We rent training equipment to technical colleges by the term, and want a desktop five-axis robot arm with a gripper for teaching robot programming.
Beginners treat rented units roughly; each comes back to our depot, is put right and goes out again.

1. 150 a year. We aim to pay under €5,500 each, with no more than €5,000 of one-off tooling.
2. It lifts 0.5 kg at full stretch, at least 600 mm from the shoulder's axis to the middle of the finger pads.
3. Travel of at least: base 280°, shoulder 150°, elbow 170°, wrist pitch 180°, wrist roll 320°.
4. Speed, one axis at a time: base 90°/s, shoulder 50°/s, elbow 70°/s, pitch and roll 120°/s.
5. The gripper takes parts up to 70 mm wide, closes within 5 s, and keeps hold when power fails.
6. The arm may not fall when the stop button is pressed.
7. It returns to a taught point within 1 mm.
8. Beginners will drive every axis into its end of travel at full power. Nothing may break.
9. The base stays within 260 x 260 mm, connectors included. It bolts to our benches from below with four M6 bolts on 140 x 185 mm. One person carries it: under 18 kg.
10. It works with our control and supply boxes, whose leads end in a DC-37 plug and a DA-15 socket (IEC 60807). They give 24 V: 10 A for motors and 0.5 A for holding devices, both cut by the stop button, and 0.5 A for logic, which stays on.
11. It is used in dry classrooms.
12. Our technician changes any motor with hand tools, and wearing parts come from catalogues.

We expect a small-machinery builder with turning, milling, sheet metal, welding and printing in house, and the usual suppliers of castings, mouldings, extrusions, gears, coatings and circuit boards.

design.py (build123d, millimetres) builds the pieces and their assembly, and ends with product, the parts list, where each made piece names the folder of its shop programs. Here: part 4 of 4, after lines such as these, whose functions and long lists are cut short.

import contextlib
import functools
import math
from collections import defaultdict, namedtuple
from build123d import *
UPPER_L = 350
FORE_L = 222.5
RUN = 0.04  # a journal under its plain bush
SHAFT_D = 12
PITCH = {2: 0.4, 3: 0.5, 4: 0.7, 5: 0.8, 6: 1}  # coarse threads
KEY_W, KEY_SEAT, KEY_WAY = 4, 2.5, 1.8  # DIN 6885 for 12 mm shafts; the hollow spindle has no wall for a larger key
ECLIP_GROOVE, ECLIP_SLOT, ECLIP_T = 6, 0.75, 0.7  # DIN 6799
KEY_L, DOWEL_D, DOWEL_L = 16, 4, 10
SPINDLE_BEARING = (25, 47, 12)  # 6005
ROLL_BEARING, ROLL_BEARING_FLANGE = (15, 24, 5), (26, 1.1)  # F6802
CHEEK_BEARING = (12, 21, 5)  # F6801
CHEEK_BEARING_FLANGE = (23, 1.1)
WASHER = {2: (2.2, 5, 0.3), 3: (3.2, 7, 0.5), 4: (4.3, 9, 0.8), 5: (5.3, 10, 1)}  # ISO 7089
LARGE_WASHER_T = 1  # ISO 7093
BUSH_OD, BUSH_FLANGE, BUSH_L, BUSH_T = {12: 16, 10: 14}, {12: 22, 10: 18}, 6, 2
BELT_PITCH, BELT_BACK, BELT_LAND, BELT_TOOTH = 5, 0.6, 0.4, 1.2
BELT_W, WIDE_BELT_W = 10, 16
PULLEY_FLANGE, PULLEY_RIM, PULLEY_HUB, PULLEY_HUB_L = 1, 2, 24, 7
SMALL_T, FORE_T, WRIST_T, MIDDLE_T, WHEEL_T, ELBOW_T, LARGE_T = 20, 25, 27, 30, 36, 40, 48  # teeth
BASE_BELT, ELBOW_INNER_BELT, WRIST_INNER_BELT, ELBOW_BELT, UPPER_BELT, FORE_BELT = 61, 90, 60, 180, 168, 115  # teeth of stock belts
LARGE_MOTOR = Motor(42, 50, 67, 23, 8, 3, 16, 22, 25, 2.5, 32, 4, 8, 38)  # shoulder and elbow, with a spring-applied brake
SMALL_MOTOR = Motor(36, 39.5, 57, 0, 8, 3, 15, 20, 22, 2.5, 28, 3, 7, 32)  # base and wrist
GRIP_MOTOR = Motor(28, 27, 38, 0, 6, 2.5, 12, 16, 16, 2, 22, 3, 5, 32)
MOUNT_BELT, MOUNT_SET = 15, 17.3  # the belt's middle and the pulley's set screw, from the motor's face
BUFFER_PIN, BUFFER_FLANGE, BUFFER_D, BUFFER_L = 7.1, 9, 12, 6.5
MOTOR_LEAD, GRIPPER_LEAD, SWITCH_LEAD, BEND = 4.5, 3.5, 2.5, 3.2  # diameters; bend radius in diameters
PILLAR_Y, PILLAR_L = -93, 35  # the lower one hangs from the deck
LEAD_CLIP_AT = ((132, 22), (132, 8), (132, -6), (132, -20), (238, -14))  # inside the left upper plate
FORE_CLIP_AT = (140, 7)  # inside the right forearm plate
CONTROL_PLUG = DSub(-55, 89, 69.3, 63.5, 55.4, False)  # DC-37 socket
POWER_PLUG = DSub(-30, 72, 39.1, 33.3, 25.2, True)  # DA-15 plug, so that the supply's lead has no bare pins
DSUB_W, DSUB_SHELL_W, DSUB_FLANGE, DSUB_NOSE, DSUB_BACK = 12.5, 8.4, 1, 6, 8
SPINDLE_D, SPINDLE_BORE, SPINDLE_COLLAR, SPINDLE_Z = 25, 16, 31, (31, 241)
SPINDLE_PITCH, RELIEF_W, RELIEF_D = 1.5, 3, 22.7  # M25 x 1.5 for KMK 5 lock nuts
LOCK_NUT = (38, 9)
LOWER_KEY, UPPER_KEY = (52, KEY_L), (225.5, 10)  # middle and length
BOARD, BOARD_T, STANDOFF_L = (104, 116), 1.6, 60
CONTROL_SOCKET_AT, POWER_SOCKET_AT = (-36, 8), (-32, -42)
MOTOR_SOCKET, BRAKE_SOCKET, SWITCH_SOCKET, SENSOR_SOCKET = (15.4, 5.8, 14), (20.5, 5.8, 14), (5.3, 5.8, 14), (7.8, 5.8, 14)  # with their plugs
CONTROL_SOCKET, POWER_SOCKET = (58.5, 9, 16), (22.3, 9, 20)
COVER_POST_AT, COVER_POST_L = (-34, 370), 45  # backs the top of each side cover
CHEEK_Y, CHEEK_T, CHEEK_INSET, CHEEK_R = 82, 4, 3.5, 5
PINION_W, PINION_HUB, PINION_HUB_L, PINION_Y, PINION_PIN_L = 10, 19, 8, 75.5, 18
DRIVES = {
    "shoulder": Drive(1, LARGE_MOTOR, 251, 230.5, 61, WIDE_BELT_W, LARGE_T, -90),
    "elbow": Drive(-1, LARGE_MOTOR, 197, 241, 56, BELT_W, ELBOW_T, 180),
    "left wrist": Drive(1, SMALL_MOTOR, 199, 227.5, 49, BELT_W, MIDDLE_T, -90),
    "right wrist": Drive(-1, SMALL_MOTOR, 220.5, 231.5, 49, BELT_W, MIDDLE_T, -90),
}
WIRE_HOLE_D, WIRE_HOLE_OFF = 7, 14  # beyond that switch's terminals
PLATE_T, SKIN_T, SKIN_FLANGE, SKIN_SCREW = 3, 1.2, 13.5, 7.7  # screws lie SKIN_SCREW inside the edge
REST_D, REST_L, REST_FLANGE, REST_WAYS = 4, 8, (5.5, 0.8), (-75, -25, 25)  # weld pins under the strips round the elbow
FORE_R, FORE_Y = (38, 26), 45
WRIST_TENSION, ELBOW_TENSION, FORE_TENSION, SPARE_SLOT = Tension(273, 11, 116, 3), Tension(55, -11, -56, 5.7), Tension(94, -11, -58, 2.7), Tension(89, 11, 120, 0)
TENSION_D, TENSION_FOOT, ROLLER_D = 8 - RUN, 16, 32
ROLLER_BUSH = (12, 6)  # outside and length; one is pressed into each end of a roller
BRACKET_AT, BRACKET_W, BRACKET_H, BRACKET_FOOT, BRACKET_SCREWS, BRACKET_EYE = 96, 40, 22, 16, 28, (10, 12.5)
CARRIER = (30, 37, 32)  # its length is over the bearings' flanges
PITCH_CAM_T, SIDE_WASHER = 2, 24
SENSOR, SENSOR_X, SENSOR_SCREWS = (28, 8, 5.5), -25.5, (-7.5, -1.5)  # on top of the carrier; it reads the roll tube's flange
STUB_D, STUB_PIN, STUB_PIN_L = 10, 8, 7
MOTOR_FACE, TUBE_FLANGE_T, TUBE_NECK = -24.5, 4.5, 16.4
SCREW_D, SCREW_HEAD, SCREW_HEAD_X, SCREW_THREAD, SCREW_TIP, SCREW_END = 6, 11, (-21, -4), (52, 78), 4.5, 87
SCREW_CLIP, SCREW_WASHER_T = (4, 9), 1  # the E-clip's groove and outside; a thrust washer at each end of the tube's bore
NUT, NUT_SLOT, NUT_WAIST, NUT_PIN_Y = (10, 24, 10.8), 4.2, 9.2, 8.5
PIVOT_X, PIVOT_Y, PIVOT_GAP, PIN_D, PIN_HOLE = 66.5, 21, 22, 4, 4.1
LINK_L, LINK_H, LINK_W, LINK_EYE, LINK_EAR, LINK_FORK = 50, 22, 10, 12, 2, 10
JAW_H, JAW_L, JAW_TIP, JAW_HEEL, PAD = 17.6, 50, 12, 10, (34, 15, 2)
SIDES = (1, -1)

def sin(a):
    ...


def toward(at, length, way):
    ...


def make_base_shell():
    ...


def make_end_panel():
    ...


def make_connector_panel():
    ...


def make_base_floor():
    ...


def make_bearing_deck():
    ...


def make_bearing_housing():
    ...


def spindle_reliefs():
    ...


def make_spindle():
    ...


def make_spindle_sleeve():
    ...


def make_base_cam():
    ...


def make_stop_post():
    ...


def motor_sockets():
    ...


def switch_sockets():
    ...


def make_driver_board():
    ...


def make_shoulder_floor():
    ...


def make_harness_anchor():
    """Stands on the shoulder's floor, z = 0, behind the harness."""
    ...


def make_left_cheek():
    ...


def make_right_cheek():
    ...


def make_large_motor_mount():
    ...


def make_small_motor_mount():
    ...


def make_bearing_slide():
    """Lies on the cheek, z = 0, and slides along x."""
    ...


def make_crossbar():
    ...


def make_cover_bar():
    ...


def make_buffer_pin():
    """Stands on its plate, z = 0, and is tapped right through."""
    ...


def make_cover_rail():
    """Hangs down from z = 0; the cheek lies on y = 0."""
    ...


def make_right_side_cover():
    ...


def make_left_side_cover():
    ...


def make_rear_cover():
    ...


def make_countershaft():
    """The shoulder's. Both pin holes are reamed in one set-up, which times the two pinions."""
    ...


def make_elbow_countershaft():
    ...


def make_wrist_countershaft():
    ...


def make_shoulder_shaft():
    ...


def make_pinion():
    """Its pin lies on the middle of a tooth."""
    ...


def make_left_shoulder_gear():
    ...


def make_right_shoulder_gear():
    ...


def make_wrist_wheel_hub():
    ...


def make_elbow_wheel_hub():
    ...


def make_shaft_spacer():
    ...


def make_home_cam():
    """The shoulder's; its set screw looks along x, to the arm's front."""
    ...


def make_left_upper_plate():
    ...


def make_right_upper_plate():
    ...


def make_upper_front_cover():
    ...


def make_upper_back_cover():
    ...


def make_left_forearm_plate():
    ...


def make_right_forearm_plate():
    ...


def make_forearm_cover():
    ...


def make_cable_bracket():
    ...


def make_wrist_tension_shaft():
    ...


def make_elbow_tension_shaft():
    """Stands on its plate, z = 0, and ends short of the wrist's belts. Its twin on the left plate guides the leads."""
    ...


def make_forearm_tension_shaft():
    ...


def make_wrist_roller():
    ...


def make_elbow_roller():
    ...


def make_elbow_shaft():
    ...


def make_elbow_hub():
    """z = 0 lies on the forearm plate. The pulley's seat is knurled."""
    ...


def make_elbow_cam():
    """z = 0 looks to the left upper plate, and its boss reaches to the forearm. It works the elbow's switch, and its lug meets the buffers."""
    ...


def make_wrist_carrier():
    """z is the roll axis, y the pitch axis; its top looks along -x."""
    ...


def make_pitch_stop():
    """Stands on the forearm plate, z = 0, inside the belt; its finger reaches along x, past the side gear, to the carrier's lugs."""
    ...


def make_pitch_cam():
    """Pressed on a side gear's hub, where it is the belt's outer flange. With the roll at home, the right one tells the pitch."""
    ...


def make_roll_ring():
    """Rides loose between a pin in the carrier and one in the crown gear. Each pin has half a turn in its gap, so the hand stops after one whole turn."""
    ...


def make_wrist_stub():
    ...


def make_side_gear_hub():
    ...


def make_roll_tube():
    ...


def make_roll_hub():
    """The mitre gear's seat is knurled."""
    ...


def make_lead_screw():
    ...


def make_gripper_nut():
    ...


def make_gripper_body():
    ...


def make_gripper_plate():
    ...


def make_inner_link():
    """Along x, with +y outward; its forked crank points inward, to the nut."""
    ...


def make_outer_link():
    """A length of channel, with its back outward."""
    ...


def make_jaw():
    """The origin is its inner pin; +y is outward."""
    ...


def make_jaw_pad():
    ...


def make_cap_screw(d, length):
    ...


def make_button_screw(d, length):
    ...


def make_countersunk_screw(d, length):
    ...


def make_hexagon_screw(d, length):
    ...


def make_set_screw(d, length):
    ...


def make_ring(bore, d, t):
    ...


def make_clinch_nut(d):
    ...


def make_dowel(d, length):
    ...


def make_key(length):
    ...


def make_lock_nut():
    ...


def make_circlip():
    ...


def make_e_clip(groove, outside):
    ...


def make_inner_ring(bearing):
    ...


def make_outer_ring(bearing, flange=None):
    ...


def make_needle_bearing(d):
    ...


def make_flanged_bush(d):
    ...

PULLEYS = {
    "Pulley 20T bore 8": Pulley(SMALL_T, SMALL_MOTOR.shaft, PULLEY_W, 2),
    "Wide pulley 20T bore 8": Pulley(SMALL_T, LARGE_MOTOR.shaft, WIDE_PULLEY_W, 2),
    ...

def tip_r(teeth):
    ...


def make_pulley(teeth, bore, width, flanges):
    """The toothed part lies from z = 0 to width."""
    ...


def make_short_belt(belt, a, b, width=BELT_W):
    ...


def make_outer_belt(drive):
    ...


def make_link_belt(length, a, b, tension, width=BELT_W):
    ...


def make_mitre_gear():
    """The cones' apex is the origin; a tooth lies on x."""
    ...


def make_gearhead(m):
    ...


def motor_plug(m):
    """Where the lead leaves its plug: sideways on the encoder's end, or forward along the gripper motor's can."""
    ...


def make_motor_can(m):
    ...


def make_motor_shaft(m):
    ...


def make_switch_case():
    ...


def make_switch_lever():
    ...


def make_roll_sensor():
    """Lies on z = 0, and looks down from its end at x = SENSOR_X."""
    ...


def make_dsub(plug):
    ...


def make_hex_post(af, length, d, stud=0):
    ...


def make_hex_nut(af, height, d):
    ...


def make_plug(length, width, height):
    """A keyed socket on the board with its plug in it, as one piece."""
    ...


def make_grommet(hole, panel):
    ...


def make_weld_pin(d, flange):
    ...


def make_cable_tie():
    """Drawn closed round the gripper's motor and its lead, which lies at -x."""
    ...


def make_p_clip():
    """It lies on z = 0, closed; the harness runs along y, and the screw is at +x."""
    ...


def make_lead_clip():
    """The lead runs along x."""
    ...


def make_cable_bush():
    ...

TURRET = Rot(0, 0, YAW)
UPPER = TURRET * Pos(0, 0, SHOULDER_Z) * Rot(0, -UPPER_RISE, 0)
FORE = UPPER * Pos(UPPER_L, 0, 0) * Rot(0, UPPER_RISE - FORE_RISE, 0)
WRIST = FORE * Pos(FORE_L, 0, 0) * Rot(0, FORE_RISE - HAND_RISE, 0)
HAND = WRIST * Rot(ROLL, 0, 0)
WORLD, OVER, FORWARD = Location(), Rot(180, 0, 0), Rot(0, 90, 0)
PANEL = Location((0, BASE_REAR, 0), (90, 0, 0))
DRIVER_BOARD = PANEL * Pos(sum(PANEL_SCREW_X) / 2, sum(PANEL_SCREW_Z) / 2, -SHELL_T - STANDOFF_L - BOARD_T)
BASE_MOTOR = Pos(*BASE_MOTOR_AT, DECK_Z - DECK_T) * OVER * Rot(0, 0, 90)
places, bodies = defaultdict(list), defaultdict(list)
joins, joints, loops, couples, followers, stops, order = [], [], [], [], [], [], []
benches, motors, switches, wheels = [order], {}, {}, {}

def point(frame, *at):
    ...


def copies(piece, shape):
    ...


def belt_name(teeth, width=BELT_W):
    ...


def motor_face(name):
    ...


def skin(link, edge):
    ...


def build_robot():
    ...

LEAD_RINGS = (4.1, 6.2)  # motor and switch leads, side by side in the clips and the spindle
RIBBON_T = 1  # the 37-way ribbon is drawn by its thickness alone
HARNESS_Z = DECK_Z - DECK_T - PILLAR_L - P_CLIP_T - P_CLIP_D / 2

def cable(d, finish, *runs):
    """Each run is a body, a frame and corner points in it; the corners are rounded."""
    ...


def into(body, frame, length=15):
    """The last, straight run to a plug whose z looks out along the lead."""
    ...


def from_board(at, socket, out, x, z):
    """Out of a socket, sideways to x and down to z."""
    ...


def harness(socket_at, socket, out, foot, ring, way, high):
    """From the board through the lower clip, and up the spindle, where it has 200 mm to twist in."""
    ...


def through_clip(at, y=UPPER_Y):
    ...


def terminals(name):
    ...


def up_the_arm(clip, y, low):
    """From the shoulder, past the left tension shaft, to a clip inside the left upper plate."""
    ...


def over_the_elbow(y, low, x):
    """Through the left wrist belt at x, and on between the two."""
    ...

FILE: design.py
def build_cables():
    plug = lambda name: into("turret", motor_face(name) * Rot(0, 0, DRIVES[name].turn) * motor_plug(DRIVES[name].motor))
    loop = skin("forearm", 1) * Pos(BRACKET_AT, 0, BRACKET_EYE[1])  # 250 mm of lead beyond the bracket let the motor swing right under the forearm
    grip = HAND * FORWARD * Pos(0, 0, MOTOR_FACE) * motor_plug(GRIP_MOTOR)
    # colour, height where it turns under the board, place in the harness, height in the shoulder, and the way on from there
    motor_leads = [
        ("red plastic", 13, 306, 272, [("turret", TURRET, (6, -46, 278), (-26, -70, 286)), plug("shoulder")]),
        ("blue plastic", 28, 234, 281, [("turret", TURRET, (-40, -27, 284), (-76, -27, 284), (-98, -27, 314)), plug("left wrist")]),
        ("yellow plastic", 12.5, 162, 283, [("turret", TURRET, (-40, 27, 286), (-80, 27, 285)), plug("right wrist")]),
        ("orange plastic", 7.5, 90, 283, [("turret", TURRET, (-12, 52, 284), (-80, 64, 285), (-105, 70, 247), (-130, 70, 246)), plug("elbow")]),
        ("white plastic", 13, 18, 268, [
            *up_the_arm(1, 40, 30), *over_the_elbow(0, 8, 200),
            ("forearm", loop, (-45, -1.5, 0), (0, -1.5, 0), (13, -1.5, 0), (38, 0, 14), (102, 0, 18), (104, 0, 62), (50, 0, 66)), ("hand", grip, (-40, 0, 28), (0, 0, 26), (0, 0, 0))]),
    ]
    cables = []
    for k, (finish, low, way, high, rest) in enumerate(motor_leads):
        cables.append(cable(GRIPPER_LEAD if k == 4 else MOTOR_LEAD, finish, *harness(motor_sockets()[k], MOTOR_SOCKET, 17, (14 + 6 * k, low), LEAD_RINGS[0], way, high), *rest))
    cables.append(cable(MOTOR_LEAD, "green plastic", from_board(motor_sockets()[5], MOTOR_SOCKET, 17, 0, 0)[:4], ("base", WORLD, (-16.5, -148, 175)), into("base", BASE_MOTOR * Rot(0, 0, 90) * motor_plug(SMALL_MOTOR))))
    switch_leads = [
        ("black plastic", 270, 266, [("turret", TURRET, (-12, -40, 284), (-44, -56, 290)), ("turret", terminals("shoulder"), (0, -22, WIRE_HOLE_OFF), (0, 2, WIRE_HOLE_OFF), (0, 0, 0))]),
        ("black plastic", 54, 276, [*up_the_arm(3, 55, 33), ("upper arm", UPPER, *through_clip(LEAD_CLIP_AT[4])), into("upper arm", terminals("elbow"))]),
        ("black plastic", 126, 289, [*up_the_arm(2, 50, 33), *over_the_elbow(-6, 12, 186), ("forearm", FORE, (60, -22, 12), (100, -24, 11), (116, -42, 9), *through_clip(FORE_CLIP_AT, -FORE_Y)), into("forearm", terminals("pitch"), 8)]),
        ("red plastic", 342, 266, [
            *up_the_arm(0, 45, 33), *over_the_elbow(6, 4, 214),
            # this bow reaches round the gripper's motor when the hand is pitched right down
            ("forearm", loop, (-45, 2, 0), (0, 2, 0), (13, 2, 0), (38, 6, 14), (100, 6, 48), (128, 6, 46)), into("carrier", WRIST * Pos(SENSOR_X / 2 - 2, 0, CARRIER[2] / 2 + SENSOR[2]), 22)]),
    ]
    for k, (finish, way, high, rest) in enumerate(switch_leads, 1):
        cables.append(cable(SWITCH_LEAD, finish, *harness(switch_sockets()[k], SWITCH_SOCKET, 9, (-42 + 3 * k, HARNESS_Z - LEAD_RINGS[1] * sin(way) - 3 * k + 6), LEAD_RINGS[1], way, high), *rest))
    cables.append(cable(SWITCH_LEAD, "black plastic", from_board(switch_sockets()[0], SWITCH_SOCKET, 9, -42, 6), ("base", WORLD, (-42, -105, 6), (66, -105, 6), (66, 5.5, 6)), into("base", terminals("base"))))
    for d, finish, dsub, at, socket in ((RIBBON_T, "grey plastic", CONTROL_PLUG, CONTROL_SOCKET_AT, CONTROL_SOCKET), (5, "red plastic", POWER_PLUG, POWER_SOCKET_AT, POWER_SOCKET)):
        cables.append(cable(d, finish, ("base", PANEL, (dsub.x, dsub.z, -DSUB_BACK), (dsub.x, dsub.z, -DSUB_BACK - 17)), into("base", DRIVER_BOARD * Pos(*at, BOARD_T + socket[2]), 17)))
    return cables


WHITE, BLACK, ANODISED, BLACK_STEEL, BLACK_RUBBER = "#eceeee paint", "#1b1b1d paint", "black anodised", "blackened steel", "black rubber"
SHEET, PLATE, SHAFT_STEEL, STEEL, ACETAL = "aluminium 5052-H32", "aluminium 6061-T6", "hardened shaft steel", "free-cutting steel 11SMnPb30", "acetal (POM)"
GEAR_STEEL, MILD_STEEL = "alloy steel 42CrMo4", "mild steel S235"


def made(material, finish, *names, **more):
    return {name: {"folder": name.lower().replace(" ", "_"), "material": material, "finish": finish, **more} for name in names}


def bought(name, material, finish, grams, **more):
    return {"bought": name, "material": material, "finish": finish, "grams": grams, **more}


def thread(male, d, start, end, pitch=None):
    return {"male": male, "d": d, "pitch": pitch or PITCH[d], "from": list(start), "to": list(end)}


def motor_pieces(kind, m, name, grams):
    holes = [thread(False, m.thread, (*at, 0), (*at, -m.deep)) for at in (toward((0, 0), m.pcd / 2, 45 + 90 * k) for k in range(4))]
    return {f"{kind} gearhead": bought(name, "steel", "#b89a4a paint", grams[0], threads=holes),
            f"{kind} motor": bought(name, "steel", BLACK, grams[1]),
            f"{kind} motor shaft": bought(name, "steel", "bright steel", grams[2])}


def pulley_piece(p):
    hole = {SHAFT_D: (SHAFT_D / 2 + KEY_WAY, PULLEY_HUB / 2, -PULLEY_HUB_L / 2), SMALL_MOTOR.shaft: (SMALL_MOTOR.flat, tip_r(p.teeth), p.width / 2 - MOUNT_BELT + MOUNT_SET)}.get(p.bore)
    screw = {"threads": [thread(False, 4, (hole[0], 0, hole[2]), (hole[1], 0, hole[2]))]} if hole else {}
    bored = {SHAFT_D: ", keyway 4", SPINDLE_D: ", keyway 4", SMALL_MOTOR.shaft: " with a flat, counterbored 21 K7"}.get(p.bore, "")
    name = f"black anodised T5 timing pulley, {p.teeth} teeth, {p.width:g} wide, {('no flanges', 'one flange', 'two flanges')[p.flanges]}, bored {p.bore} H7{bored}"
    return bought(name, "aluminium 6061", ANODISED, round(0.0027 * make_pulley(*p).volume), **screw)


def belt_piece(teeth, width=BELT_W, note=""):
    return bought(f"timing belt T5, {width} wide, endless, {BELT_PITCH * teeth} long, {teeth} teeth{note}", "rubber", BLACK_RUBBER, round(0.0024 * width * BELT_PITCH * teeth, 1), flexible=True)


def fasteners():
    standards = {"Button screw": "ISO7380", "Cap screw": "ISO4762", "Countersunk screw": "ISO10642", "Hexagon screw": "ISO4017", "Set screw": "ISO4026", "Washer": "ISO7089", "Clinch nut": "CLINCH", "Dowel": "ISO2338", "Nut": "ISO4032"}
    return {name: {"bought": f"{standards[kind]} {size}", **({"finish": BLACK_STEEL} if "screw" in kind or kind == "Washer" else {})}
            for name in places for kind, _, size in [name.rpartition(" ")] if kind in standards}


if __name__ == "__main__":
    build_robot()
    assembly = Compound(children=[
        *copies("Base shell", make_base_shell()),  # Base shell
        *copies("End panel", make_end_panel()),  # End panel
        *copies("Connector panel", make_connector_panel()),  # Connector panel
        *copies("Control connector", make_dsub(CONTROL_PLUG)),  # Control connector
        *copies("Jack post", make_hex_post(5, 5, 3, 7)),  # Jack post
        *copies("Power connector", make_dsub(POWER_PLUG)),  # Power connector
        *copies("Bearing housing", make_bearing_housing()),  # Bearing housing
        *copies("Bearing 6005 outer ring", make_outer_ring(SPINDLE_BEARING)),  # Bearing 6005 outer ring
        *copies("Bearing 6005 inner ring", make_inner_ring(SPINDLE_BEARING)),  # Bearing 6005 inner ring
        *copies("Stop post", make_stop_post()),  # Stop post
        *copies("Driver board", make_driver_board()),  # Driver board
        *copies("Motor socket", make_plug(*MOTOR_SOCKET)),  # Motor socket
        *copies("Braked motor socket", make_plug(*BRAKE_SOCKET)),  # Braked motor socket
        *copies("Switch socket", make_plug(*SWITCH_SOCKET)),  # Switch socket
        *copies("Sensor socket", make_plug(*SENSOR_SOCKET)),  # Sensor socket
        *copies("Control socket", make_plug(*CONTROL_SOCKET)),  # Control socket
        *copies("Power socket", make_plug(*POWER_SOCKET)),  # Power socket
        *copies("Standoff", make_hex_post(7, STANDOFF_L, 4)),  # Standoff
        *copies("Bearing deck", make_bearing_deck()),  # Bearing deck
        *copies("Spindle sleeve", make_spindle_sleeve()),  # Spindle sleeve
        *copies("Small motor mount", make_small_motor_mount()),  # Small motor mount
        *copies("Small gearhead", make_gearhead(SMALL_MOTOR)),  # Small gearhead
        *copies("Small motor", make_motor_can(SMALL_MOTOR)),  # Small motor
        *copies("Small motor shaft", make_motor_shaft(SMALL_MOTOR)),  # Small motor shaft
        *copies("Home switch", make_switch_case()),  # Home switch
        *copies("Home switch lever", make_switch_lever()),  # Home switch lever
        *copies("Pillar", make_hex_post(8, PILLAR_L, 5)),  # Pillar
        *copies("Spindle", make_spindle()),  # Spindle
        *copies("Cable bush", make_cable_bush()),  # Cable bush
        *copies("Key 4x4x16", make_key(LOWER_KEY[1])),  # Key 4x4x16
        *copies("Base cam", make_base_cam()),  # Base cam
        *copies("Pulley 20T bore 8", make_pulley(*PULLEYS["Pulley 20T bore 8"])),  # Pulley 20T bore 8
        *copies("Wide pulley 20T bore 8", make_pulley(*PULLEYS["Wide pulley 20T bore 8"])),  # Wide pulley 20T bore 8
        *copies("Bearing 6801 outer ring", make_outer_ring(CHEEK_BEARING)),  # Bearing 6801 outer ring
        *copies("Bearing 6801 inner ring", make_inner_ring(CHEEK_BEARING)),  # Bearing 6801 inner ring
        *copies("Pulley 48T bore 25", make_pulley(*PULLEYS["Pulley 48T bore 25"])),  # Pulley 48T bore 25
        *copies("Belt T5 305", make_short_belt(BASE_BELT, LARGE_T, SMALL_T)),  # Belt T5 305
        *copies("Lock nut", make_lock_nut()),  # Lock nut
        *copies("P-clip", make_p_clip()),  # P-clip
        *copies("Base floor", make_base_floor()),  # Base floor
        *copies("Key 4x4x10", make_key(UPPER_KEY[1])),  # Key 4x4x10
        *copies("Shoulder floor", make_shoulder_floor()),  # Shoulder floor
        *copies("Harness anchor", make_harness_anchor()),  # Harness anchor
        *copies("Right cheek", make_right_cheek()),  # Right cheek
        *copies("Bearing F6801 outer ring", make_outer_ring(CHEEK_BEARING, CHEEK_BEARING_FLANGE)),  # Bearing F6801 outer ring
        *copies("Bearing F6801 inner ring", make_inner_ring(CHEEK_BEARING)),  # Bearing F6801 inner ring
        *copies("Large motor mount", make_large_motor_mount()),  # Large motor mount
        *copies("Large gearhead", make_gearhead(LARGE_MOTOR)),  # Large gearhead
        *copies("Large motor", make_motor_can(LARGE_MOTOR)),  # Large motor
        *copies("Large motor shaft", make_motor_shaft(LARGE_MOTOR)),  # Large motor shaft
        *copies("Cheek grommet", make_grommet(WIRE_HOLE_D, CHEEK_T)),  # Cheek grommet
        *copies("Cover rail", make_cover_rail()),  # Cover rail
        *copies("Cover post", make_hex_post(7, COVER_POST_L, 4)),  # Cover post
        *copies("Buffer pin", make_buffer_pin()),  # Buffer pin
        *copies("Buffer", make_ring(BUFFER_PIN - 0.1, BUFFER_D, BUFFER_L)),  # Buffer
        *copies("Bearing slide", make_bearing_slide()),  # Bearing slide
        *copies("Crossbar", make_crossbar()),  # Crossbar
        *copies("Cover bar", make_cover_bar()),  # Cover bar
        *copies("Right upper plate", make_right_upper_plate()),  # Right upper plate
        *copies("Weld pin", make_weld_pin(REST_D, REST_FLANGE[0])),  # Weld pin
        *copies("Right shoulder gear", make_right_shoulder_gear()),  # Right shoulder gear
        *copies("Elbow bush", make_flanged_bush(SHAFT_D)),  # Elbow bush
        *copies("Shoulder shaft", make_shoulder_shaft()),  # Shoulder shaft
        *copies("Countershaft", make_countershaft()),  # Countershaft
        *copies("Elbow countershaft", make_elbow_countershaft()),  # Elbow countershaft
        *copies("Wrist countershaft", make_wrist_countershaft()),  # Wrist countershaft
        *copies("Pinion", make_pinion()),  # Pinion
        *copies("Elbow tension shaft", make_elbow_tension_shaft()),  # Elbow tension shaft
        *copies("Elbow roller", make_elbow_roller()),  # Elbow roller
        *copies("E-clip", make_e_clip(ECLIP_GROOVE, 12)),  # E-clip
        *copies("Elbow wheel hub", make_elbow_wheel_hub()),  # Elbow wheel hub
        *copies("Needle bearing 12", make_needle_bearing(SHAFT_D)),  # Needle bearing 12
        *copies("Wide pulley 36T bore 22", make_pulley(*PULLEYS["Wide pulley 36T bore 22"])),  # Wide pulley 36T bore 22
        *copies("Wide pulley 48T bore 22", make_pulley(*PULLEYS["Wide pulley 48T bore 22"])),  # Wide pulley 48T bore 22
        *copies("Right forearm plate", make_right_forearm_plate()),  # Right forearm plate
        *copies("Wrist bush", make_flanged_bush(STUB_D)),  # Wrist bush
        *copies("Side thrust washer", make_ring(BUSH_OD[STUB_D] + 0.1, SIDE_WASHER, BUSH_L - BUSH_T - PLATE_T)),  # Side thrust washer
        *copies("Elbow hub", make_elbow_hub()),  # Elbow hub
        *copies("Wide pulley 40T bore 36", make_pulley(*PULLEYS["Wide pulley 40T bore 36"])),  # Wide pulley 40T bore 36
        *copies("Elbow shaft", make_elbow_shaft()),  # Elbow shaft
        *copies("Forearm tension shaft", make_forearm_tension_shaft()),  # Forearm tension shaft
        *copies("Wrist roller", make_wrist_roller()),  # Wrist roller
        *copies("Roller bush", make_ring(TENSION_D + RUN, *ROLLER_BUSH)),  # Roller bush
        *copies("Forearm cover", make_forearm_cover()),  # Forearm cover
        *copies("Elbow belt", make_link_belt(UPPER_L, WHEEL_T, ELBOW_T, ELBOW_TENSION, WIDE_BELT_W)),  # Elbow belt
        *copies("Pulley 20T bore 12", make_pulley(*PULLEYS["Pulley 20T bore 12"])),  # Pulley 20T bore 12
        *copies("Wide pulley 20T bore 12", make_pulley(*PULLEYS["Wide pulley 20T bore 12"])),  # Wide pulley 20T bore 12
        *copies("Wide belt T5 450", make_short_belt(ELBOW_INNER_BELT, LARGE_T, SMALL_T, WIDE_BELT_W)),  # Wide belt T5 450
        *copies("Wrist tension shaft", make_wrist_tension_shaft()),  # Wrist tension shaft
        *copies("Wrist carrier", make_wrist_carrier()),  # Wrist carrier
        *copies("Wrist stub", make_wrist_stub()),  # Wrist stub
        *copies("Bearing F6802 outer ring", make_outer_ring(ROLL_BEARING, ROLL_BEARING_FLANGE)),  # Bearing F6802 outer ring
        *copies("Bearing F6802 inner ring", make_inner_ring(ROLL_BEARING)),  # Bearing F6802 inner ring
        *copies("Roll tube", make_roll_tube()),  # Roll tube
        *copies("Gripper gearhead", make_gearhead(GRIP_MOTOR)),  # Gripper gearhead
        *copies("Gripper motor", make_motor_can(GRIP_MOTOR)),  # Gripper motor
        *copies("Gripper motor shaft", make_motor_shaft(GRIP_MOTOR)),  # Gripper motor shaft
        *copies("Lead screw", make_lead_screw()),  # Lead screw
        *copies("Thrust washer", make_ring(SCREW_D + 0.1, SCREW_HEAD, SCREW_WASHER_T)),  # Thrust washer
        *copies("Lead screw clip", make_e_clip(*SCREW_CLIP)),  # Lead screw clip
        *copies("Cable tie", make_cable_tie()),  # Cable tie
        *copies("Roll ring", make_roll_ring()),  # Roll ring
        *copies("Roll sensor", make_roll_sensor()),  # Roll sensor
        *copies("Roll hub", make_roll_hub()),  # Roll hub
        *copies("Mitre gear", make_mitre_gear()),  # Mitre gear
        *copies("Side gear hub", make_side_gear_hub()),  # Side gear hub
        *copies("Needle bearing 10", make_needle_bearing(STUB_D)),  # Needle bearing 10
        *copies("Pitch cam", make_pitch_cam()),  # Pitch cam
        *copies("Side pulley 25T", make_pulley(*PULLEYS["Side pulley 25T"])),  # Side pulley 25T
        *copies("Pulley 27T bore 22", make_pulley(*PULLEYS["Pulley 27T bore 22"])),  # Pulley 27T bore 22
        *copies("Idler pulley 27T", make_pulley(*PULLEYS["Idler pulley 27T"])),  # Idler pulley 27T
        *copies("Idler pulley 25T", make_pulley(*PULLEYS["Idler pulley 25T"])),  # Idler pulley 25T
        *copies("Wrist wheel hub", make_wrist_wheel_hub()),  # Wrist wheel hub
        *copies("Forearm belt", make_link_belt(FORE_L, FORE_T, FORE_T, FORE_TENSION)),  # Forearm belt
        *copies("Upper arm belt", make_link_belt(UPPER_L, WRIST_T, WRIST_T, WRIST_TENSION)),  # Upper arm belt
        *copies("Belt T5 300", make_short_belt(WRIST_INNER_BELT, WRIST_T, SMALL_T)),  # Belt T5 300
        *copies("Shaft spacer", make_shaft_spacer()),  # Shaft spacer
        *copies("Left forearm plate", make_left_forearm_plate()),  # Left forearm plate
        *copies("Pitch stop", make_pitch_stop()),  # Pitch stop
        *copies("Elbow cam", make_elbow_cam()),  # Elbow cam
        *copies("Home cam", make_home_cam()),  # Home cam
        *copies("Left upper plate", make_left_upper_plate()),  # Left upper plate
        *copies("Left shoulder gear", make_left_shoulder_gear()),  # Left shoulder gear
        *copies("Lead clip", make_lead_clip()),  # Lead clip
        *copies("Left cheek", make_left_cheek()),  # Left cheek
        *copies("Circlip", make_circlip()),  # Circlip
        *copies("Wide pulley 48T bore 12", make_pulley(*PULLEYS["Wide pulley 48T bore 12"])),  # Wide pulley 48T bore 12
        *copies("Pulley 40T bore 12", make_pulley(*PULLEYS["Pulley 40T bore 12"])),  # Pulley 40T bore 12
        *copies("Pulley 30T bore 12", make_pulley(*PULLEYS["Pulley 30T bore 12"])),  # Pulley 30T bore 12
        *copies("Wide belt T5 305", make_outer_belt(DRIVES["shoulder"])),  # Wide belt T5 305
        *copies("Belt T5 280", make_outer_belt(DRIVES["elbow"])),  # Belt T5 280
        *copies("Belt T5 245", make_outer_belt(DRIVES["left wrist"])),  # Belt T5 245
        *copies("Gripper body", make_gripper_body()),  # Gripper body
        *copies("Gripper nut", make_gripper_nut()),  # Gripper nut
        *copies("Jaw", make_jaw()),  # Jaw
        *copies("Jaw pad", make_jaw_pad()),  # Jaw pad
        *copies("Inner link", make_inner_link()),  # Inner link
        *copies("Outer link", make_outer_link()),  # Outer link
        *copies("Gripper plate", make_gripper_plate()),  # Gripper plate
        *copies("Cable bracket", make_cable_bracket()),  # Cable bracket
        *copies("Bracket grommet", make_grommet(BRACKET_EYE[0], SKIN_T)),  # Bracket grommet
        *copies("Upper front cover", make_upper_front_cover()),  # Upper front cover
        *copies("Upper back cover", make_upper_back_cover()),  # Upper back cover
        *copies("Rear cover", make_rear_cover()),  # Rear cover
        *copies("Left side cover", make_left_side_cover()),  # Left side cover
        *copies("Right side cover", make_right_side_cover()),  # Right side cover
        *copies("Bright button screw M3x10", make_button_screw(3, 10)),  # Bright button screw M3x10
        *copies("Button screw M3x10", make_button_screw(3, 10)),  # Button screw M3x10
        *copies("Button screw M3x5", make_button_screw(3, 5)),  # Button screw M3x5
        *copies("Button screw M3x6", make_button_screw(3, 6)),  # Button screw M3x6
        *copies("Button screw M3x8", make_button_screw(3, 8)),  # Button screw M3x8
        *copies("Button screw M4x10", make_button_screw(4, 10)),  # Button screw M4x10
        *copies("Button screw M4x12", make_button_screw(4, 12)),  # Button screw M4x12
        *copies("Button screw M4x8", make_button_screw(4, 8)),  # Button screw M4x8
        *copies("Button screw M5x10", make_button_screw(5, 10)),  # Button screw M5x10
        *copies("Button screw M5x8", make_button_screw(5, 8)),  # Button screw M5x8
        *copies("Cap screw M2x10", make_cap_screw(2, 10)),  # Cap screw M2x10
        *copies("Cap screw M4x18", make_cap_screw(4, 18)),  # Cap screw M4x18
        *copies("Cap screw M4x20", make_cap_screw(4, 20)),  # Cap screw M4x20
        *copies("Cap screw M6x8", make_cap_screw(6, 8)),  # Cap screw M6x8
        *copies("Clinch nut M3", make_clinch_nut(3)),  # Clinch nut M3
        *copies("Clinch nut M4", make_clinch_nut(4)),  # Clinch nut M4
        *copies("Clinch nut M5", make_clinch_nut(5)),  # Clinch nut M5
        *copies("Clinch nut M6", make_clinch_nut(6)),  # Clinch nut M6
        *copies("Countersunk screw M3x10", make_countersunk_screw(3, 10)),  # Countersunk screw M3x10
        *copies("Countersunk screw M3x8", make_countersunk_screw(3, 8)),  # Countersunk screw M3x8
        *copies("Countersunk screw M4x10", make_countersunk_screw(4, 10)),  # Countersunk screw M4x10
        *copies("Countersunk screw M4x12", make_countersunk_screw(4, 12)),  # Countersunk screw M4x12
        *copies("Dowel 3x10", make_dowel(3, 10)),  # Dowel 3x10
        *copies("Dowel 4x10", make_dowel(DOWEL_D, DOWEL_L)),  # Dowel 4x10
        *copies("Dowel 4x18", make_dowel(DOWEL_D, PINION_PIN_L)),  # Dowel 4x18
        *copies("Dowel 4x22", make_dowel(4, 22)),  # Dowel 4x22
        *copies("Dowel 4x28", make_dowel(4, 28)),  # Dowel 4x28
        *copies("Hexagon screw M4x10", make_hexagon_screw(4, 10)),  # Hexagon screw M4x10
        *copies("Large washer M4", make_ring(4.3, 12, LARGE_WASHER_T)),  # Large washer M4
        *copies("Large washer M5", make_ring(5.3, 15, LARGE_WASHER_T)),  # Large washer M5
        *copies("Nut M3", make_hex_nut(5.5, 2.4, 3)),  # Nut M3
        *copies("Set screw M3x6", make_set_screw(3, 6)),  # Set screw M3x6
        *copies("Set screw M4x4", make_set_screw(4, 4)),  # Set screw M4x4
        *copies("Set screw M4x6", make_set_screw(4, 6)),  # Set screw M4x6
        *copies("Washer M2", make_ring(*WASHER[2])),  # Washer M2
        *copies("Washer M3", make_ring(*WASHER[3])),  # Washer M3
        *copies("Washer M4", make_ring(*WASHER[4])),  # Washer M4
        *copies("Washer M5", make_ring(*WASHER[5])),  # Washer M5
    ])

    switch = "roller lever limit microswitch, 20 x 10 case, 5 A"
    product = {
        "name": "Armdroid 2001 five-axis teaching robot",
        "yearly": 150,
        "pieces": {
            **made(SHEET, WHITE, "Base shell", "End panel", "Connector panel", "Rear cover", "Upper front cover", "Upper back cover", "Forearm cover"),
            **made(SHEET, "aluminium", "Bearing deck", "Cable bracket", "Harness anchor"),
            **made(PLATE, WHITE, "Base floor", "Shoulder floor", "Left cheek", "Right cheek", "Crossbar", "Left upper plate", "Right upper plate", "Left forearm plate", "Right forearm plate"),
            **made(PLATE, "aluminium", "Bearing housing", "Spindle sleeve", "Cover bar", "Cover rail", "Elbow hub", "Wrist carrier", "Gripper body", "Gripper plate", "Inner link", "Outer link", "Jaw"),
            **made(PLATE, "aluminium", "Large motor mount", "Small motor mount", "Bearing slide", "Elbow cam", "Pitch cam", "Pitch stop"),
            **made(PLATE, ANODISED, "Roll hub", "Base cam"),
            **made(GEAR_STEEL, BLACK_STEEL, "Left shoulder gear", "Right shoulder gear", "Pinion", "Buffer pin"),  # quenched and tempered bar; the teeth run in open-gear grease
            **made(MILD_STEEL, BLACK_STEEL, "Roll ring"),
            **made("ABS", "#eceeee plastic", "Left side cover", "Right side cover"),
            **made(SHAFT_STEEL, "bright steel", "Shoulder shaft", "Countershaft", "Elbow countershaft", "Wrist countershaft", "Elbow shaft", "Wrist stub"),
            **made(STEEL, BLACK_STEEL, "Stop post", "Wrist wheel hub", "Elbow wheel hub", "Side gear hub", "Roll tube", "Wrist tension shaft", "Elbow tension shaft", "Forearm tension shaft"),
            **made("structural steel S355", BLACK_STEEL, "Spindle", threads=[thread(True, SPINDLE_D, (0, 0, end), (0, 0, relief), SPINDLE_PITCH) for end, relief in zip(SPINDLE_Z, (spindle_reliefs()[0][0], spindle_reliefs()[1][1]))]),
            **made(STEEL, BLACK_STEEL, "Lead screw", threads=[thread(True, SCREW_D, *[(0, 0, z) for z in SCREW_THREAD])]),
            **made("brass C360", "brass", "Gripper nut", threads=[thread(False, SCREW_D, *[(s * NUT[0] / 2, 0, 0) for s in SIDES])]),
            **made(ACETAL, "black plastic", "Shaft spacer", "Home cam", "Wrist roller", "Elbow roller"),
            "Jaw pad": bought("nitrile rubber strip 15 x 2, self-adhesive, cut 34 long", "rubber NBR", BLACK_RUBBER, 1.3),
            **made("FR4", "green", "Driver board"),
            **motor_pieces("Large", LARGE_MOTOR, "planetary gear motor 42 mm, 24 V, 110 rpm, 2.7 N m, encoder, spring-applied brake 0.1 N m 24 V 5 W", (350, 472, 11.8)),
            **motor_pieces("Small", SMALL_MOTOR, "planetary gear motor 36 mm, 24 V, 60 rpm, 3 N m, encoder", (181.7, 227, 11)),
            **motor_pieces("Gripper", GRIP_MOTOR, "planetary gear motor 28 mm, 24 V, 220 rpm, 0.2 N m, encoder", (85, 105, 5)),
            **{name: pulley_piece(pulley) for name, pulley in PULLEYS.items()},
            **{belt_name(*size): belt_piece(*size) for size in ((BASE_BELT,), (ELBOW_INNER_BELT, WIDE_BELT_W), (WRIST_INNER_BELT,), *[(d.belt, d.width) for d in DRIVES.values()])},
            "Elbow belt": belt_piece(ELBOW_BELT, WIDE_BELT_W),
            "Upper arm belt": belt_piece(UPPER_BELT, note=", one of a matched pair"),
            "Forearm belt": belt_piece(FORE_BELT, note=", one of a matched pair"),
            "Mitre gear": bought("mitre gear, module 1.5, 36 teeth, bored 22 H7, with a 3 mm pin hole", "steel C45", BLACK_STEEL, 85),
            **{f"Bearing {size} {ring} ring": {"bought": f"BEARING {size}"} for size in ("6005", "6801") for ring in ("inner", "outer")},
            **{f"Bearing {size} {ring} ring": bought(f"flanged ball bearing {size}-2RS, {d} x {outside} x {width}", "bearing steel 100Cr6", "bright steel", grams)
               for size, (d, outside, width) in (("F6801", CHEEK_BEARING), ("F6802", ROLL_BEARING)) for ring, grams in (("inner", 2.5), ("outer", 5))},
            "Needle bearing 12": bought("drawn cup needle bearing HK1210, 12 x 16 x 10", "bearing steel 100Cr6", "bright steel", 4.6),
            "Needle bearing 10": bought("drawn cup needle bearing HK1010, 10 x 14 x 10", "bearing steel 100Cr6", "bright steel", 4.1),
            "Elbow bush": bought("flanged sintered bush 12 x 16 x 6, flange 22 x 2", "sintered bronze", "bronze", 6),
            "Wrist bush": bought("flanged sintered bush 10 x 14 x 6, flange 18 x 2", "sintered bronze", "bronze", 4.5),
            "Roller bush": bought("sintered bush 8 x 12 x 6", "sintered bronze", "bronze", 2.6),
            "Thrust washer": bought("thrust washer 6 x 11 x 1", "sintered bronze", "bronze", 0.5),
            "Side thrust washer": bought("thrust washer 14 x 24 x 1", "sintered bronze", "bronze", 2),
            "Lock nut": bought("bearing lock nut KMK 5, M25 x 1.5, with locking screw", "steel", "bright steel", 38, threads=[thread(False, SPINDLE_D, (0, 0, 0), (0, 0, LOCK_NUT[1]), SPINDLE_PITCH)]),
            **{f"Key 4x4x{length}": bought(f"parallel key DIN6885 A 4 x 4 x {length}, steel C45", "steel C45", "bright steel", 0.12 * length) for _, length in (LOWER_KEY, UPPER_KEY)},
            "Circlip": bought("shaft circlip DIN 471 12 x 1, groove 11.5 x 1.1", "spring steel", BLACK_STEEL, 0.5, flexible=True),
            "E-clip": {"bought": f"DIN6799 {ECLIP_GROOVE}"},
            "Lead screw clip": {"bought": f"DIN6799 {SCREW_CLIP[0]}"},
            "Bright button screw M3x10": {"bought": "ISO7380 M3x10", "finish": "zinc steel"},
            "Large washer M4": bought("large or penny washer ISO7093 M4, 12 x 1", "steel", "zinc steel", 0.8),
            "Large washer M5": bought("large or penny washer ISO7093 M5, 15 x 1", "steel", "zinc steel", 1.2),
            **fasteners(),
            "Standoff": bought("brass hexagon pillar M4, 60 long, tapped both ends", "brass", "brass", 19, threads=[thread(False, 4, (0, 0, z), (0, 0, abs(z - 10))) for z in (0, STANDOFF_L)]),
            "Pillar": bought("brass hexagon pillar M5, 35 long, tapped both ends", "brass", "brass", 13, threads=[thread(False, 5, (0, 0, z), (0, 0, abs(z - 10))) for z in (0, PILLAR_L)]),
            "Cover post": bought("aluminium hexagon pillar M4, 45 long, tapped both ends", "aluminium 6061", "aluminium", 4.5, threads=[thread(False, 4, (0, 0, z), (0, 0, abs(z - 10))) for z in (0, COVER_POST_L)]),
            "Cable tie": bought("nylon cable tie 2.5 x 140, black", "PA6", "black plastic", 0.4, flexible=True),
            "P-clip": bought("nylon P-clip 15 mm, 12 wide, M5, black", "PA6", "black plastic", 1.6),
            "Lead clip": bought("self-adhesive nylon cable clip, 13 x 13, for leads of 2 to 4 mm", "PA6", "black plastic", 0.3),
            "Weld pin": bought("weld pin 4 x 8, ISO 13918 UT, AlMg3", "aluminium 5052", WHITE, 0.3),
            "Buffer": bought("polyurethane buffer sleeve 7 x 12 x 6.5, 90 Shore A", "TPU", BLACK_RUBBER, 0.6),
            "Jack post": bought("D-sub jack post M3, 5 across flats", "brass", "nickel", 1, threads=[thread(True, 3, (0, 0, 0), (0, 0, -7))]),
            "Control connector": bought("D-sub socket DC-37 for ribbon cable", "steel", "nickel", 18),
            "Power connector": bought("D-sub plug DA-15, solder cups, 5 A a pin", "steel", "nickel", 10),
            "Motor socket": bought("keyed 6-way header with plug, KK 254, 4 A", "PA6", "white plastic", 1.5),
            "Braked motor socket": bought("keyed 8-way header with plug, KK 254, 4 A", "PA6", "white plastic", 2),
            "Sensor socket": bought("keyed 3-way header with plug, KK 254, 4 A", "PA6", "white plastic", 0.8),
            "Switch socket": bought("keyed 2-way header with plug, KK 254, 4 A", "PA6", "white plastic", 0.6),
            "Control socket": bought("keyed 40-way box header with ribbon plug", "PBT-GF30", "black plastic", 9),
            "Power socket": bought("keyed 4-way terminal header with plug, 5.08 mm, 12 A", "PA6", "green plastic", 9),
            "Home switch": bought(switch, "PBT-GF30", "black plastic", 1.7),
            "Home switch lever": bought(switch, "stainless steel 304", "bright steel", 0.3),
            "Roll sensor": bought("flat inductive proximity sensor 28 x 8 x 5.5, 24 V, NPN, senses at 1.5 mm", "PBT-GF30", "black plastic", 3),
            "Bracket grommet": bought("rubber grommet for a 10 mm hole, 10 x 7, 1.2 mm panel", "rubber", BLACK_RUBBER, 0.5, flexible=True),
            "Cheek grommet": bought("rubber grommet for a 7 mm hole, 7 x 4, 4 mm panel", "rubber", BLACK_RUBBER, 0.5, flexible=True),
            "Cable bush": bought("ribbed push-in nylon cable bush for an 18 mm hole, 16 bore", "PA6", "black plastic", 0.6),  # its ribs are left off
        },
        "bodies": dict(bodies),
        # Set screws, and the screws in the buffer pins and in the ends of the elbow shaft and the wrist stubs, go in with medium threadlocker.
        "joins": joins,
        "joints": joints,
        "loops": loops,
        "couples": couples,
        "followers": followers,
        "stops": stops,
        # Each shoulder gear is screwed to its arm plate and timed in a jig; the dowel's hole is reamed through both, and they stay a pair.
        "tolerances": {"together": [[f"{side} upper plate", f"{side} shoulder gear"] for side in ("Left", "Right")]},
        # Rated: the motor torque named through the gearing, less its losses; some motors are held below their own rating to spare belts and gearheads.
        # Peak: at the driver's current limit. Each brake holds 0.1 N m x 50 = 5 N m at its gearhead, three times what the loaded arm asks.
        # The belts pass the joints before them, so the elbow's motor also turns with the shoulder, and the wrist's with both; one joint each is listed
        "drives": [
            {"joint": "base", "by": motors["base"], "rated": 3.5, "peak": 4.4, "speed": 90},  # 1.55 N m x 48/20
            {"joint": "shoulder", "by": motors["shoulder"], "rated": 23, "peak": 26, "speed": 50, "brake": True},  # 2.7 N m x 48/20 x 72/18
            {"joint": "elbow", "by": motors["elbow"], "rated": 8, "peak": 11, "speed": 70, "with": "shoulder", "brake": True},  # 1.7 N m x 40/20 x 48/20 x 40/36
            {"joint": "pitch", "by": motors["left wrist"], "rated": 2.5, "peak": 3.1, "speed": 120, "with": "roll"},  # 1.4 N m x 30/20 x 27/20
            {"joint": "roll", "by": motors["right wrist"], "rated": 2.5, "peak": 3.1, "speed": 120, "with": "pitch"},  # both wrist motors share pitch and roll; one is listed for each
            {"joint": "grip", "by": motors["grip"], "rated": 190, "peak": 235, "speed": 3},  # 0.2 N m on M6 x 1 and its thrust washers: 24 N at each pad
        ],
        "tools": [{"on": "Gripper body-1", "at": point(HAND, PIVOT_X + LINK_L + JAW_L - PAD[0] / 2, 0, 0), "payload_kg": 0.5}],
        # The separate fused supply feeds three rails by the DA-15 and the red lead to the board's power socket:
        # motor +24 V, 10 A, and brake +24 V, 0.5 A, each cut by one pole of its latching stop button; and logic +24 V, 0.5 A, which stays on, so that no count is lost at a stop.
        # +5 V, 0.5 A: from the converter on the logic rail, for the six encoders and four home switches. The separate controller's signals come by the DC-37 and the grey ribbon.
        # Six DRV8874 bridges (6 A peak, 0.2 ohm), each with its own current limit and one lead for motor, encoder and brake: shoulder 3.2 A red,
        # left wrist 0.64 A blue, right wrist 0.64 A yellow, elbow 2.4 A orange, gripper 0.5 A white, base 0.7 A green; 8.1 A in all.
        # The brakes of shoulder and elbow, 0.2 A each, are lifted by a MOSFET only while the controller holds its brake line high and no bridge reports a fault.
        # A chopper switches a 33 ohm resistor across the motor rail above 27.5 V, and takes what the arm gives back on its way down.
        # The home switches of base, shoulder, elbow and pitch have black two-core leads, the roll's sensor a thin red three-core one; each has its own input on the DC-37. There are no fans.
        "cables": build_cables(),
        "order": order,
        "show": [
            {"move": {"base": 45, "shoulder": -78, "elbow": 55, "pitch": -5, "roll": -27}, "seconds": 1.8},
            {"move": {"grip": -9}, "seconds": 0.7},
            {"move": {"shoulder": -25, "elbow": 75, "pitch": 30}, "seconds": 1.2},
            {"move": {"base": 150, "roll": 63}, "seconds": 1.5},
            {"move": {"shoulder": -78, "elbow": 55, "pitch": -5}, "seconds": 1.2},
            {"move": {"grip": 0}, "seconds": 0.7},
            {"move": {"base": 0, "shoulder": 0, "elbow": 0, "pitch": 0, "roll": 0}, "seconds": 1.5},
        ],
        "stands": False,
        "mounted": ["Base floor-1"],
        "spec": {"grams": 13400, "volts": 24},
    }
